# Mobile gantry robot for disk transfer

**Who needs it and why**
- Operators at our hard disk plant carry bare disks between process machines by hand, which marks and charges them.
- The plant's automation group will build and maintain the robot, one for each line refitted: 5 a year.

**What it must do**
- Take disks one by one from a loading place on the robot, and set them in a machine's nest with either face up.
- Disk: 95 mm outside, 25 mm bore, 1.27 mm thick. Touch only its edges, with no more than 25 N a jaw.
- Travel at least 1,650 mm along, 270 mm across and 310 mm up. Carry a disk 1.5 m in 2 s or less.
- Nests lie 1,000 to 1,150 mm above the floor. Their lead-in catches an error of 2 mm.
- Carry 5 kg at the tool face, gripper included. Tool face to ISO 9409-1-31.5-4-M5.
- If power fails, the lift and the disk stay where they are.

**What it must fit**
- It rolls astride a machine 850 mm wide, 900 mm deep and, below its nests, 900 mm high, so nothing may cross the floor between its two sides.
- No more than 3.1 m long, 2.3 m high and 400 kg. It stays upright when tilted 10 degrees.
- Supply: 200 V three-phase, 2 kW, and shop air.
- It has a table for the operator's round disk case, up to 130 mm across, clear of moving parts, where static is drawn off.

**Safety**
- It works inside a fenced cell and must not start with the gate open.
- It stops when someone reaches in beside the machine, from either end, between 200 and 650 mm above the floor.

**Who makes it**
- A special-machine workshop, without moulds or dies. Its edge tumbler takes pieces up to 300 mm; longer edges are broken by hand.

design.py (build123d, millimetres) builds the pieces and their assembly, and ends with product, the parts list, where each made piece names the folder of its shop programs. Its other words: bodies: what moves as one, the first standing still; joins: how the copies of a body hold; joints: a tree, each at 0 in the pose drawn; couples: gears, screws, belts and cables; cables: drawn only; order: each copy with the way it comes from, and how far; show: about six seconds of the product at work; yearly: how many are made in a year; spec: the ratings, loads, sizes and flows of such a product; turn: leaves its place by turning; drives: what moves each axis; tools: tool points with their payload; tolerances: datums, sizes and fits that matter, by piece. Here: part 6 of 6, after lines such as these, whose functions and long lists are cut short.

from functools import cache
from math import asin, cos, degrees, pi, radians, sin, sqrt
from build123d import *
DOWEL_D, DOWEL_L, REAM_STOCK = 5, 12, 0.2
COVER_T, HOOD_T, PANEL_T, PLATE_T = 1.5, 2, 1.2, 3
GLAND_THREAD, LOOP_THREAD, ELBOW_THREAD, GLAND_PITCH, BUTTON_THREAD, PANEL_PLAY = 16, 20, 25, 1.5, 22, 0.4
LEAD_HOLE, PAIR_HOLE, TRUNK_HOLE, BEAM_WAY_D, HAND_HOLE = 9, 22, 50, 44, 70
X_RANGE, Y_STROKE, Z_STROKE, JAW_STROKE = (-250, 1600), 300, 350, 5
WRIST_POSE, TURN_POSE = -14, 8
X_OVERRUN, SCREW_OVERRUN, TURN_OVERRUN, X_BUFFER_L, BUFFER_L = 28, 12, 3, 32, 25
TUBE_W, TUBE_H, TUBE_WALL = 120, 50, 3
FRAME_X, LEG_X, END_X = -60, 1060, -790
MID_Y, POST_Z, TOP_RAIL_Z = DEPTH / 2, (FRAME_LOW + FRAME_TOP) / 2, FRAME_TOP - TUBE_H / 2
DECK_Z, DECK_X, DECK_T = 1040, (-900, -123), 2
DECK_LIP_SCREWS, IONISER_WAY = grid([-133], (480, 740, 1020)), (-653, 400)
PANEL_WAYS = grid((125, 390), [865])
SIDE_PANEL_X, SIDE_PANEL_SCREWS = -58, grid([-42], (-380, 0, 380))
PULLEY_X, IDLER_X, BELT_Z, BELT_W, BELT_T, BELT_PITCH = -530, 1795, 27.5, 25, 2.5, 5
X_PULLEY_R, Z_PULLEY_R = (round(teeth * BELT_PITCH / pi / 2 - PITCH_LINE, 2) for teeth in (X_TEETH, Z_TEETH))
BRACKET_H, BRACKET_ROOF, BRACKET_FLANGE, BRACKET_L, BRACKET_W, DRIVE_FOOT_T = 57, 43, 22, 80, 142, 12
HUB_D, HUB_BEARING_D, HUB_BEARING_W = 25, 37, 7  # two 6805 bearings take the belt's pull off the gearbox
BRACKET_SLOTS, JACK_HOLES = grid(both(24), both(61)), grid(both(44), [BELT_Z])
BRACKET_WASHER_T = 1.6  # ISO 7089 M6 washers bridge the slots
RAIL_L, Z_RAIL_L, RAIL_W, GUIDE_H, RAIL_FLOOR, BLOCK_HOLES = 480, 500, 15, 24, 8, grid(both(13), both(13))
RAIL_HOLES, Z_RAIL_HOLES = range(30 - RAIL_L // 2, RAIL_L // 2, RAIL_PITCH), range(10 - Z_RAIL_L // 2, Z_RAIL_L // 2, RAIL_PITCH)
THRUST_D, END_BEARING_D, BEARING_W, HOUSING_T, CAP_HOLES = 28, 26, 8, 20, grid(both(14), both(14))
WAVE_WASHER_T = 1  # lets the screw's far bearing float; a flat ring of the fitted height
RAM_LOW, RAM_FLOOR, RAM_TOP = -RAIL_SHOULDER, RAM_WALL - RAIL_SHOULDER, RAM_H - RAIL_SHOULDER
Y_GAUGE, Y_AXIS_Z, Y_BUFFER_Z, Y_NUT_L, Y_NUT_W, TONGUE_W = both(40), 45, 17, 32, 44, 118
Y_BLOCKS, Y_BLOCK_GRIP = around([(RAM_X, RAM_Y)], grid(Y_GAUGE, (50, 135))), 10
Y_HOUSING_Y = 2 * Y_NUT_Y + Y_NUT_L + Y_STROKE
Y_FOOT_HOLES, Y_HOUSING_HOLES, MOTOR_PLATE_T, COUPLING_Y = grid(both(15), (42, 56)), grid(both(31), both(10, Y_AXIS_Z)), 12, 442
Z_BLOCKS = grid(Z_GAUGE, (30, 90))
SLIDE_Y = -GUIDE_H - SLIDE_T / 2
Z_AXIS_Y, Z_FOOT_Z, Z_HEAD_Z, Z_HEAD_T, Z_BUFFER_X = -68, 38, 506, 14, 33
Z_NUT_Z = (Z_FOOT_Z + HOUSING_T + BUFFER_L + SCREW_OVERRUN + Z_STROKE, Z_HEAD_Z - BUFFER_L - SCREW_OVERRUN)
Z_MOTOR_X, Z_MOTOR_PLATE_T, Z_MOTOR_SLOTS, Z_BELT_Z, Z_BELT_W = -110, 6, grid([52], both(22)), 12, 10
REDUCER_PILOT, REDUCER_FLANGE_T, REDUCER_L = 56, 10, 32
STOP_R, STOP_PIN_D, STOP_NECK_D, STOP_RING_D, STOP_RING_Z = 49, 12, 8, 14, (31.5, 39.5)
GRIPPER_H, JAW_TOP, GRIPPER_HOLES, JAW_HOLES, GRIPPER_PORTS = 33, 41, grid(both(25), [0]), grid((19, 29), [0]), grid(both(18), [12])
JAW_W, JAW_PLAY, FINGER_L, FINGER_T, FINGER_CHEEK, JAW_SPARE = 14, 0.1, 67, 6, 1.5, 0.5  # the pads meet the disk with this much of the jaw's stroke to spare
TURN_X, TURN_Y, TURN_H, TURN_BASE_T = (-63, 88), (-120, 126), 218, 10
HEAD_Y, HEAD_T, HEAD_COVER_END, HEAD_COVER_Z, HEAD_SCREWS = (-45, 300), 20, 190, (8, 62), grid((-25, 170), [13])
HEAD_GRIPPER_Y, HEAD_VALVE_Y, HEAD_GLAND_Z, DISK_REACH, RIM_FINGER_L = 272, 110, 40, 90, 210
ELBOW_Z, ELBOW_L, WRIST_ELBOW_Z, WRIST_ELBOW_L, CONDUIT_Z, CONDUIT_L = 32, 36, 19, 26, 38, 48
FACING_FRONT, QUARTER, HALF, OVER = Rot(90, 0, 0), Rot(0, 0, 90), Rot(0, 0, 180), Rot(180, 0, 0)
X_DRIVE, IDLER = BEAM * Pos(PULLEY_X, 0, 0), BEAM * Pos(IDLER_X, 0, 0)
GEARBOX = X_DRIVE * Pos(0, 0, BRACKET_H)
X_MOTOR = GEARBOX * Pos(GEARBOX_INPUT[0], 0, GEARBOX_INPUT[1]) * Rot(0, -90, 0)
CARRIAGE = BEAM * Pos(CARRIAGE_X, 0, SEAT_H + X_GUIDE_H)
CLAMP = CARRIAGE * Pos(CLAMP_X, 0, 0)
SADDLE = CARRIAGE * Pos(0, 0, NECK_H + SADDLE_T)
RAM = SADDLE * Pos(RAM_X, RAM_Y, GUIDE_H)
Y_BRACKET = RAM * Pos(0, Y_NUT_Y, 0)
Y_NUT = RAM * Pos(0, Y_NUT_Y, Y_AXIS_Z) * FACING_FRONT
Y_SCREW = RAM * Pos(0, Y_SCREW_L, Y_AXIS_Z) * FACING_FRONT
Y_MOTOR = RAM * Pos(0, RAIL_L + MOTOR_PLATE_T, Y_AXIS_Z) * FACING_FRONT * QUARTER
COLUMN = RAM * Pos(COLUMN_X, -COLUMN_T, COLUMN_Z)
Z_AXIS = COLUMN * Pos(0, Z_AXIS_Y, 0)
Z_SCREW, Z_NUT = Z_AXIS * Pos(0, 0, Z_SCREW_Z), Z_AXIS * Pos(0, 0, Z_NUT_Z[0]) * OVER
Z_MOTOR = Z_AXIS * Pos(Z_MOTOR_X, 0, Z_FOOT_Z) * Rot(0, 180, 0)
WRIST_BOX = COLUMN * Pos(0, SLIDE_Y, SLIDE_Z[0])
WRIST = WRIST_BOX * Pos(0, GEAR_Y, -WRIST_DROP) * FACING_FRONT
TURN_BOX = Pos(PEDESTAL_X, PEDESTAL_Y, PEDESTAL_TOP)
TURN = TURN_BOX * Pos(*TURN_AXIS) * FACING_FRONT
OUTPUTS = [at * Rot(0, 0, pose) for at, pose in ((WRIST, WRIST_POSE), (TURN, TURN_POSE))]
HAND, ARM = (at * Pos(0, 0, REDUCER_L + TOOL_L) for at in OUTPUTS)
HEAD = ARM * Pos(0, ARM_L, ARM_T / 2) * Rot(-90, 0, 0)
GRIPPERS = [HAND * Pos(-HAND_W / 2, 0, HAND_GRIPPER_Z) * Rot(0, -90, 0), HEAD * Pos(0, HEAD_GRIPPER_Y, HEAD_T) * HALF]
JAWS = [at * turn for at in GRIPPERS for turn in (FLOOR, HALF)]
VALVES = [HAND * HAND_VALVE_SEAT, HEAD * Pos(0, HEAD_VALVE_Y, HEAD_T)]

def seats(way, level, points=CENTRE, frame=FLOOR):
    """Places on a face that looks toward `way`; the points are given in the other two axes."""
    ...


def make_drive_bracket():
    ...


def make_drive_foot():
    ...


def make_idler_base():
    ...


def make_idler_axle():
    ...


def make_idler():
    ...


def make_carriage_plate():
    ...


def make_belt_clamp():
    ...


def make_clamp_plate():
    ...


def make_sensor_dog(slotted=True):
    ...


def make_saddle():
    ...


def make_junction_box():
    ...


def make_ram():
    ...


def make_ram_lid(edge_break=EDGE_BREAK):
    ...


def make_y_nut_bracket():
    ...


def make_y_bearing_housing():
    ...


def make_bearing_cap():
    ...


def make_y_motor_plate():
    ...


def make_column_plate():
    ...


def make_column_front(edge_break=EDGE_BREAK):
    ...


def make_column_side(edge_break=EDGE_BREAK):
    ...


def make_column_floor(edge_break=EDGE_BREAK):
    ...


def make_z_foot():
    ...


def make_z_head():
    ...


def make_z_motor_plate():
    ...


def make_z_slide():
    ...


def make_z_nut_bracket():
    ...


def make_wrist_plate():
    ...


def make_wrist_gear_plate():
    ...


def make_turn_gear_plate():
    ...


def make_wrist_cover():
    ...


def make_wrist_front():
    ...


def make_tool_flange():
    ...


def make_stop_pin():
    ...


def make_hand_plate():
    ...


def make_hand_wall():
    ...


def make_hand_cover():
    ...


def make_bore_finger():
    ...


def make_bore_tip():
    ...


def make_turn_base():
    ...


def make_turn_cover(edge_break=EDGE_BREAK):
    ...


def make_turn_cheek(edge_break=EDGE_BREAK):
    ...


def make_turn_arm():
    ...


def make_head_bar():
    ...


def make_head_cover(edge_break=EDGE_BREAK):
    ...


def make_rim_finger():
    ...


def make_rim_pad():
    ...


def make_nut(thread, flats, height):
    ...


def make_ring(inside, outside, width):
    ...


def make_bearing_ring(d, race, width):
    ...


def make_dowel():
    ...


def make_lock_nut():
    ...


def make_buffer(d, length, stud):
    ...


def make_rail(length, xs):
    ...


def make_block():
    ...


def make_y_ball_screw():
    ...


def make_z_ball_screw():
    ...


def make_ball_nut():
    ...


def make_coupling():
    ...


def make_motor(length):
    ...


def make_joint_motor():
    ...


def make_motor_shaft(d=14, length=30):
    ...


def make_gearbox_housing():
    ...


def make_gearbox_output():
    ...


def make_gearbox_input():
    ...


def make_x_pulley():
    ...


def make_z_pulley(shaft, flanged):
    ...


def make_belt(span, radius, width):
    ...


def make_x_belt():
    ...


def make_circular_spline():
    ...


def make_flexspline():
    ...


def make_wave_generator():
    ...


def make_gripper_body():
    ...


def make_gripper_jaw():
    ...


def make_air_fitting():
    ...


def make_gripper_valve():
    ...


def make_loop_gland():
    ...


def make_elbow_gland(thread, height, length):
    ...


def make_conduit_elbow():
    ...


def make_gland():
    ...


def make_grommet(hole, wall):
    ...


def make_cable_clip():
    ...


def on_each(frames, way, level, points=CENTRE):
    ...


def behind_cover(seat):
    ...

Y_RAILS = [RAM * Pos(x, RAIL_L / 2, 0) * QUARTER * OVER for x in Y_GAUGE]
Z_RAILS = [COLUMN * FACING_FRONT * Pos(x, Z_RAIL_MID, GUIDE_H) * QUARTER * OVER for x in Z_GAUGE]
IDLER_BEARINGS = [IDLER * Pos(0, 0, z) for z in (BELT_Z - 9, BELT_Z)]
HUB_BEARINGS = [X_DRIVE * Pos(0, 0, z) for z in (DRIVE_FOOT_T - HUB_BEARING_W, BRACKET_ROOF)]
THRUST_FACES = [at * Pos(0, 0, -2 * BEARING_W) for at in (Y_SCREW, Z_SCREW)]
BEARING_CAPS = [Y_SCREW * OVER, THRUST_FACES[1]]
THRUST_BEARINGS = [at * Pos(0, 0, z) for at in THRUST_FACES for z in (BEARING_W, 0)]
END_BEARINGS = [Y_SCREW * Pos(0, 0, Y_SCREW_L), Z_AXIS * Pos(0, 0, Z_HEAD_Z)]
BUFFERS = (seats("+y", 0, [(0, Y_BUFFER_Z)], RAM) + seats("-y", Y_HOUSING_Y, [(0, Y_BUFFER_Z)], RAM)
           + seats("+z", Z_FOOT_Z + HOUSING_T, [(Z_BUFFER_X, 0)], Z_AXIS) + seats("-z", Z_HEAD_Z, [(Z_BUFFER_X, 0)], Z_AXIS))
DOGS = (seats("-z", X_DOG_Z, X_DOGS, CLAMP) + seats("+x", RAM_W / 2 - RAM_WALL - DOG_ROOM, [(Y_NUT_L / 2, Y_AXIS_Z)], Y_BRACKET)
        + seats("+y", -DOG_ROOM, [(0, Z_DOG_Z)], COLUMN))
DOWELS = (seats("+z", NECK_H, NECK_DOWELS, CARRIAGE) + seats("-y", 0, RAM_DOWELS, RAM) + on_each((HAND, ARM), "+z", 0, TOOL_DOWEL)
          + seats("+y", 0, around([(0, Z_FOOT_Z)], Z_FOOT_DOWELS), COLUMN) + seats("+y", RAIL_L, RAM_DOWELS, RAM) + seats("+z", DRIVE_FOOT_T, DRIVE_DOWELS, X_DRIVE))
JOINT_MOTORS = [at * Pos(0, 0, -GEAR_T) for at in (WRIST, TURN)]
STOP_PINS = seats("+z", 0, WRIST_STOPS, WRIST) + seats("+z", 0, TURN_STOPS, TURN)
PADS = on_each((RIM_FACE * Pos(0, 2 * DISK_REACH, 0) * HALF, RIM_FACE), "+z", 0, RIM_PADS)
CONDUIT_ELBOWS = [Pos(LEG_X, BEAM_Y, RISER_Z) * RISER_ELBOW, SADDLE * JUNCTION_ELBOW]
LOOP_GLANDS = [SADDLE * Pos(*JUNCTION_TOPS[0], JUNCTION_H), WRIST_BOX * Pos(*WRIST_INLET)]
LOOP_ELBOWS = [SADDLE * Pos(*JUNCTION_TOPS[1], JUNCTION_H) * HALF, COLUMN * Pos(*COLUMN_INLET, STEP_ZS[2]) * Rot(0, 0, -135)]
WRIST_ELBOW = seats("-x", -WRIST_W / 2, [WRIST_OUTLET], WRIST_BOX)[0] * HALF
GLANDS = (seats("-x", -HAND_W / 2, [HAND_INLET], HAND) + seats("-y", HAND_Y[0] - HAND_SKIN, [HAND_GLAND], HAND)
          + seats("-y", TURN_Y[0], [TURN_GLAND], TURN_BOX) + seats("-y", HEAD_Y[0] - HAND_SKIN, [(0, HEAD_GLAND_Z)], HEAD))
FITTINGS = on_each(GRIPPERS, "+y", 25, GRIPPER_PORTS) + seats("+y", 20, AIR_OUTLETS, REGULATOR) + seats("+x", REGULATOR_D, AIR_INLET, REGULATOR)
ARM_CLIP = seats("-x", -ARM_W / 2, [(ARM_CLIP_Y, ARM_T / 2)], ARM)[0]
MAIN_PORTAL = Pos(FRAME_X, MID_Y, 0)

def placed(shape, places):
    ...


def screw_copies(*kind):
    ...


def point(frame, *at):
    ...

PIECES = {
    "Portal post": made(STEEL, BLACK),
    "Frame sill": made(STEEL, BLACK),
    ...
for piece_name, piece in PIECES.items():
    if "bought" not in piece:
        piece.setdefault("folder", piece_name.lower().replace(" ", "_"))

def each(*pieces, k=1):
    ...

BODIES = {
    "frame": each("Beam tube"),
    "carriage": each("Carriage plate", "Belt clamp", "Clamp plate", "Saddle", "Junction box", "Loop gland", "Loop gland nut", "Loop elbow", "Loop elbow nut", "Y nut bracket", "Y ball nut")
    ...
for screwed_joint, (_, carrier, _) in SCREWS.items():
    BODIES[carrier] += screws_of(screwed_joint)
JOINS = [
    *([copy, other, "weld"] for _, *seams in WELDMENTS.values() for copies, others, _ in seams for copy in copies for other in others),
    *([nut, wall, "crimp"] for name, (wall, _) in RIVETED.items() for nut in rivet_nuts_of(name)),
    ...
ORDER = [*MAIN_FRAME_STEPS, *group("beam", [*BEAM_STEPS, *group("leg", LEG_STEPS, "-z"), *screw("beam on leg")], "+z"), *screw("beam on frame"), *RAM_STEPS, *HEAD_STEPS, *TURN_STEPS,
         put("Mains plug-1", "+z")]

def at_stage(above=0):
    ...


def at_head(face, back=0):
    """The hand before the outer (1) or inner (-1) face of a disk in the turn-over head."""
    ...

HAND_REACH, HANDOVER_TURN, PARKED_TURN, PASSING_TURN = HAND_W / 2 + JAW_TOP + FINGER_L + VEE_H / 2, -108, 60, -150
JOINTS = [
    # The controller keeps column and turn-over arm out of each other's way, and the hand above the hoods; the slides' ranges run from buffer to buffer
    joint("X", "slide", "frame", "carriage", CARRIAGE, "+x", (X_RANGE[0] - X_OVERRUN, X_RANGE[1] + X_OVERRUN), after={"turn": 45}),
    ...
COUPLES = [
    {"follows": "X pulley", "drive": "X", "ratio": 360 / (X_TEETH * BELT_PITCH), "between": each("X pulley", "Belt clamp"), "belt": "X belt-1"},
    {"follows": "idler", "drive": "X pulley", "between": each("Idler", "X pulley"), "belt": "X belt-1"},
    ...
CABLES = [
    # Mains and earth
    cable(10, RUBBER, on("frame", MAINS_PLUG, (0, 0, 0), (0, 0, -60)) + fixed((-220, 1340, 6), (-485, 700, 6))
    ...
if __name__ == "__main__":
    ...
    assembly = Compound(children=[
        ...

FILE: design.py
        Pos(*IONISER_WAY, DECK_Z) * make_grommet(LEAD_HOLE, DECK_T),  # Deck grommet-1
        seats("-x", -TUBE_W / 2, [(0, TOP_RAIL_Z)], MAIN_PORTAL)[0] * make_grommet(PAIR_HOLE, TUBE_WALL),  # Rail grommet-1
        *placed(make_grommet(PAIR_HOLE, PANEL_T), seats("-x", FRAME_X + SIDE_PANEL_X, PANEL_WAYS)),  # Panel grommet
        X_DRIVE * make_drive_bracket(),  # Drive bracket-1
        *placed(make_ring(6.4, 12, BRACKET_WASHER_T), seats("+z", BRACKET_FLANGE, BRACKET_SLOTS, X_DRIVE)),  # Bracket washer
        X_DRIVE * make_drive_foot(),  # Drive foot-1
        *placed(make_bearing_ring(HUB_D, 28.8, HUB_BEARING_W), HUB_BEARINGS),  # Hub bearing inner
        *placed(make_bearing_ring(HUB_BEARING_D, 28.8, HUB_BEARING_W), HUB_BEARINGS),  # Hub bearing outer
        GEARBOX * make_gearbox_housing(),  # Gearbox housing-1
        GEARBOX * make_gearbox_output(),  # Gearbox output-1
        X_MOTOR * make_gearbox_input(),  # Gearbox input-1
        X_MOTOR * make_motor(98),  # X motor-1
        X_MOTOR * make_motor_shaft(),  # X motor shaft-1
        X_DRIVE * Pos(0, 0, BELT_Z) * make_x_pulley(),  # X pulley-1
        X_DRIVE * Pos(0, 0, BELT_Z) * make_x_belt(),  # X belt-1
        IDLER * make_idler_base(),  # Idler base-1
        IDLER * make_idler_axle(),  # Idler axle-1
        *placed(make_ring(15, 20.4, 9), IDLER_BEARINGS),  # Idler bearing inner
        *placed(make_ring(20.5, 32, 9), IDLER_BEARINGS),  # Idler bearing outer
        IDLER * Pos(0, 0, BELT_Z) * make_idler(),  # Idler-1
        IDLER * Pos(0, 0, BELT_Z + 9) * make_ring(6.4, 18, 1.6),  # Idler washer-1
        CARRIAGE * make_carriage_plate(),  # Carriage plate-1
        CLAMP * make_belt_clamp(),  # Belt clamp-1
        CLAMP * Pos(0, -X_PULLEY_R - BELT_T, 0) * make_clamp_plate(),  # Clamp plate-1
        *placed(make_sensor_dog(), DOGS),  # Sensor dog
        SADDLE * make_saddle(),  # Saddle-1
        *placed(make_dowel(), [at * Pos(0, 0, -DOWEL_L / 2) for at in DOWELS]),  # Dowel
        SADDLE * make_junction_box(),  # Junction box-1
        *placed(make_conduit_elbow(), CONDUIT_ELBOWS),  # Conduit elbow
        *placed(make_loop_gland(), LOOP_GLANDS),  # Loop gland
        behind_cover(LOOP_GLANDS[0]) * make_nut(LOOP_THREAD, 24, 5),  # Loop gland nut-1
        WRIST_ELBOW * make_elbow_gland(GLAND_THREAD, WRIST_ELBOW_Z, WRIST_ELBOW_L),  # Wrist elbow-1
        *placed(make_elbow_gland(ELBOW_THREAD, ELBOW_Z, ELBOW_L), LOOP_ELBOWS),  # Loop elbow
        *placed(make_nut(ELBOW_THREAD, 30, 5), [behind_cover(at) for at in LOOP_ELBOWS]),  # Loop elbow nut
        *placed(make_gland(), GLANDS),  # Gland
        *placed(make_nut(GLAND_THREAD, 22, 5), [behind_cover(at) for at in [WRIST_ELBOW] + GLANDS[1:]]),  # Gland nut
        *placed(make_block(), [SADDLE * Pos(*at, GUIDE_H) * QUARTER * OVER for at in Y_BLOCKS] + [COLUMN * FACING_FRONT * Pos(*at, GUIDE_H) * QUARTER * OVER for at in Z_BLOCKS]),  # Block
        *placed(make_rail(RAIL_L, RAIL_HOLES), Y_RAILS),  # Rail
        *placed(make_rail(Z_RAIL_L, Z_RAIL_HOLES), Z_RAILS),  # Z rail
        RAM * make_ram(),  # Ram-1
        RAM * Pos(0, 0, RAM_TOP) * make_ram_lid(),  # Ram lid-1
        Y_BRACKET * make_y_nut_bracket(),  # Y nut bracket-1
        RAM * Pos(0, Y_HOUSING_Y, 0) * make_y_bearing_housing(),  # Y bearing housing-1
        RAM * Pos(0, RAIL_L, 0) * make_y_motor_plate(),  # Y motor plate-1
        Y_SCREW * make_y_ball_screw(),  # Y ball screw-1
        Y_NUT * make_ball_nut(),  # Y ball nut-1
        RAM * Pos(0, COUPLING_Y, Y_AXIS_Z) * Rot(-90, 0, 0) * make_coupling(),  # Coupling-1
        Y_MOTOR * make_motor(78),  # Y motor-1
        Y_MOTOR * make_motor_shaft(),  # Y motor shaft-1
        *placed(make_ring(12, 17.1, BEARING_W), THRUST_BEARINGS),  # Thrust bearing inner
        *placed(make_ring(17.2, THRUST_D, BEARING_W), THRUST_BEARINGS),  # Thrust bearing outer
        *placed(make_bearing_ring(10, 15.1, BEARING_W), END_BEARINGS),  # End bearing inner
        *placed(make_bearing_ring(END_BEARING_D, 15.1, BEARING_W), END_BEARINGS),  # End bearing outer
        *placed(make_ring(22, END_BEARING_D - 0.3, WAVE_WASHER_T), on_each(END_BEARINGS, "+z", BEARING_W)),  # Wave washer
        *placed(make_bearing_cap(), BEARING_CAPS),  # Bearing cap
        *placed(make_lock_nut(), THRUST_FACES),  # Lock nut
        *placed(make_buffer(12, BUFFER_L, 5), BUFFERS),  # Buffer
        COLUMN * make_column_plate(),  # Column plate-1
        COLUMN * make_column_front(),  # Column front-1
        COLUMN * make_column_side(),  # Column side-1
        COLUMN * make_column_floor(),  # Column floor-1
        Z_AXIS * Pos(0, 0, Z_FOOT_Z) * make_z_foot(),  # Z foot-1
        Z_AXIS * Pos(0, 0, Z_HEAD_Z) * make_z_head(),  # Z head-1
        Z_AXIS * Pos(Z_MOTOR_X, 0, Z_FOOT_Z) * make_z_motor_plate(),  # Z motor plate-1
        COLUMN * Pos(0, SLIDE_Y, 0) * make_z_slide(),  # Z slide-1
        Z_AXIS * Pos(0, 0, Z_NUT_Z[0]) * make_z_nut_bracket(),  # Z nut bracket-1
        Z_SCREW * make_z_ball_screw(),  # Z ball screw-1
        Z_NUT * make_ball_nut(),  # Z ball nut-1
        Z_MOTOR * make_motor(116),  # Z motor-1
        Z_MOTOR * make_motor_shaft(),  # Z motor shaft-1
        Z_AXIS * Pos(Z_MOTOR_X, 0, Z_BELT_Z) * make_z_pulley(14, True),  # Z motor pulley-1
        Z_AXIS * Pos(0, 0, Z_BELT_Z) * make_z_pulley(10, False),  # Z screw pulley-1
        Z_AXIS * Pos(Z_MOTOR_X, 0, Z_BELT_Z) * make_belt(-Z_MOTOR_X, Z_PULLEY_R, Z_BELT_W),  # Z belt-1
        WRIST_BOX * make_wrist_plate(),  # Wrist plate-1
        WRIST * make_wrist_gear_plate(),  # Wrist gear plate-1
        WRIST_BOX * make_wrist_cover(),  # Wrist cover-1
        WRIST_BOX * make_wrist_front(),  # Wrist front-1
        *placed(make_joint_motor(), JOINT_MOTORS),  # Joint motor
        *placed(make_motor_shaft(8, 25), JOINT_MOTORS),  # Joint motor shaft
        *placed(make_circular_spline(), [WRIST, TURN]),  # Circular spline
        *placed(make_flexspline(), OUTPUTS),  # Flexspline
        *placed(make_wave_generator(), [WRIST, TURN]),  # Wave generator
        *placed(make_tool_flange(), [at * Pos(0, 0, REDUCER_L) for at in OUTPUTS]),  # Tool flange
        *placed(make_stop_pin(), STOP_PINS),  # Stop pin
        *placed(make_ring(STOP_NECK_D, STOP_RING_D, STOP_RING_Z[1] - STOP_RING_Z[0]), on_each(STOP_PINS, "+z", STOP_RING_Z[0])),  # Stop ring
        HAND * make_hand_plate(),  # Hand plate-1
        HAND * make_hand_wall(),  # Hand wall-1
        HAND * make_hand_cover(),  # Hand cover-1
        *placed(make_gripper_body(), GRIPPERS),  # Gripper body
        *placed(make_gripper_jaw(), JAWS),  # Gripper jaw
        *placed(make_air_fitting(), FITTINGS),  # Air fitting
        *placed(make_gripper_valve(), VALVES),  # Gripper valve
        *placed(make_bore_finger(), [at * Pos(0, 0, JAW_TOP) for at in JAWS[:2]]),  # Bore finger
        *placed(make_bore_tip(), on_each(JAWS[:2], "+z", JAW_TOP + FINGER_L, [(JAW_SPARE, 0)])),  # Bore tip
        TURN_BOX * make_turn_base(),  # Turn base-1
        TURN * make_turn_gear_plate(),  # Turn gear plate-1
        TURN_BOX * make_turn_cover(),  # Turn cover-1
        TURN_BOX * Pos(TURN_X[0], 0, 0) * make_turn_cheek(),  # Turn cheek-1
        ARM * make_turn_arm(),  # Turn arm-1
        ARM_CLIP * make_cable_clip(),  # Cable clip-1
        HEAD * make_head_bar(),  # Head bar-1
        HEAD * make_head_cover(),  # Head cover-1
        *placed(make_rim_finger(), [HEAD * Pos(0, HEAD_GRIPPER_Y, HEAD_T + JAW_TOP + FINGER_T / 2) * Rot(0, turn, 0) for turn in (180, 0)]),  # Rim finger
        *placed(make_rim_pad(), PADS),  # Rim pad
        *screw_copies("Button", 3, 6),  # Button screw M3x6, thread lock
        *screw_copies("Button", 3, 8),  # Button screw M3x8, thread lock
        *screw_copies("Button", 3, 12),  # Button screw M3x12, thread lock
        *screw_copies("Button", 4, 8),  # Button screw M4x8
        *screw_copies("Button", 4, 12),  # Button screw M4x12
        *screw_copies("Button", 5, 10),  # Button screw M5x10
        *screw_copies("Button", 5, 12),  # Button screw M5x12
        *screw_copies("Button", 6, 25),  # Button screw M6x25
        *screw_copies("Cap", 3, 8),  # Cap screw M3x8
        *screw_copies("Cap", 3, 10),  # Cap screw M3x10
        *screw_copies("Cap", 3, 20),  # Cap screw M3x20
        *screw_copies("Cap", 4, 12),  # Cap screw M4x12
        *screw_copies("Cap", 4, 16),  # Cap screw M4x16
        *screw_copies("Cap", 4, 20),  # Cap screw M4x20
        *screw_copies("Cap", 4, 35),  # Cap screw M4x35
        *screw_copies("Cap", 4, 40),  # Cap screw M4x40
        *screw_copies("Cap", 5, 12),  # Cap screw M5x12
        *screw_copies("Cap", 5, 16),  # Cap screw M5x16
        *screw_copies("Cap", 5, 20),  # Cap screw M5x20
        *screw_copies("Cap", 5, 30),  # Cap screw M5x30
        *screw_copies("Cap", 6, 10),  # Cap screw M6x10
        *screw_copies("Cap", 6, 16),  # Cap screw M6x16
        *screw_copies("Cap", 6, 20),  # Cap screw M6x20
        *screw_copies("Cap", 6, 40),  # Cap screw M6x40
        *screw_copies("Cap", 8, 12),  # Cap screw M8x12
        *screw_copies("Cap", 8, 35),  # Cap screw M8x35
        *screw_copies("Cap", 12, 25),  # Cap screw M12x25
        *screw_copies("Set", 4, 5),  # Set screw M4x5, thread lock
    ])

product = {
    "name": "Mobile gantry disk transfer robot",
    "yearly": 5,
    "pieces": PIECES,
    "bodies": BODIES,
    "joins": JOINS,
    "joints": JOINTS,
    "couples": COUPLES,
    "drives": [
        {"joint": "X", "by": each("X motor", "X motor shaft"), "rated": 365, "peak": 1090, "speed": 1000},
        {"joint": "Y", "by": each("Y motor", "Y motor shaft"), "rated": 360, "peak": 1080, "speed": 500},
        {"joint": "Z", "by": each("Z motor", "Z motor shaft"), "rated": 360, "peak": 1080, "speed": 500, "brake": True},
        {"joint": "wrist", "by": each("Joint motor", "Joint motor shaft"), "rated": 11, "peak": 33, "speed": 180, "brake": True},
        {"joint": "turn", "by": each("Joint motor", "Joint motor shaft", k=2), "rated": 11, "peak": 33, "speed": 180, "brake": True},
        {"joint": "hand grip", "by": ["Gripper body-1", "Gripper jaw-1"], "rated": 36, "peak": 40, "speed": 50},
        {"joint": "head grip", "by": ["Gripper body-2", "Gripper jaw-3"], "rated": 36, "peak": 40, "speed": 50},
    ],
    "tools": [{"on": "Tool flange-1", "at": point(HAND), "payload_kg": 5}],
    "tolerances": {"together": [["Ram", "Column plate"], ["Carriage plate", "Saddle"], ["Z foot", "Column plate"], ["Ram", "Y motor plate"], ["Drive bracket", "Drive foot"]]},
    "cables": CABLES,
    "order": ORDER,
    "show": [
        {"move": {"X": 300, "wrist": 90 - WRIST_POSE, "hand grip": JAW_STROKE}, "seconds": 0.7},
        {"move": {"turn": PARKED_TURN, "Y": at_stage()["Y"]}, "seconds": 0.7},
        {"move": at_stage(100), "seconds": 0.7},
        {"move": at_stage(), "seconds": 0.3},
        {"move": {"hand grip": JAW_SPARE}, "seconds": 0.1},
        {"move": at_stage(100), "seconds": 0.3},
        {"move": {"X": 300}, "seconds": 0.7},
        {"move": {**at_head(1, 200), "turn": HANDOVER_TURN}, "seconds": 1},
        {"move": at_head(1), "seconds": 0.4},
        {"move": {"head grip": JAW_STROKE - JAW_SPARE}, "seconds": 0.1},
        {"move": {"hand grip": JAW_STROKE}, "seconds": 0.1},
        {"move": at_head(1, 60), "seconds": 0.2},
        {"move": {"turn": PASSING_TURN, "Z": 0, "wrist": at_head(-1)["wrist"]}, "seconds": 1.1},
        {"move": at_head(-1, 20), "seconds": 0.6},
        {"move": {"turn": HANDOVER_TURN}, "seconds": 0.4},
        {"move": at_head(-1), "seconds": 0.2},
        {"move": {"hand grip": JAW_SPARE}, "seconds": 0.1},
        {"move": {"head grip": 0}, "seconds": 0.1},
        {"move": at_head(-1, 22), "seconds": 0.2},
        {"move": {"turn": PASSING_TURN}, "seconds": 0.4},
        {"move": {"X": 400, "Z": 0}, "seconds": 0.8},
        {"move": {"Y": 250, "Z": -330, "wrist": 90 - WRIST_POSE, "turn": 0}, "seconds": 1},
        {"move": {"Z": 0}, "seconds": 0.8},
        {"move": {"X": 1500, "Y": 80}, "seconds": 1.3},
        {"move": {"Z": -250}, "seconds": 0.6},
        {"move": {"hand grip": JAW_STROKE}, "seconds": 0.1},
        {"move": {"Z": 0}, "seconds": 0.6},
        {"move": {"X": 0, "Y": 0, "wrist": 0, "hand grip": 0}, "seconds": 1.7},
    ],
    "spec": {"size": [2760, None, 2050], "grams": 350000, "volts": 200, "watts": 2000},
}
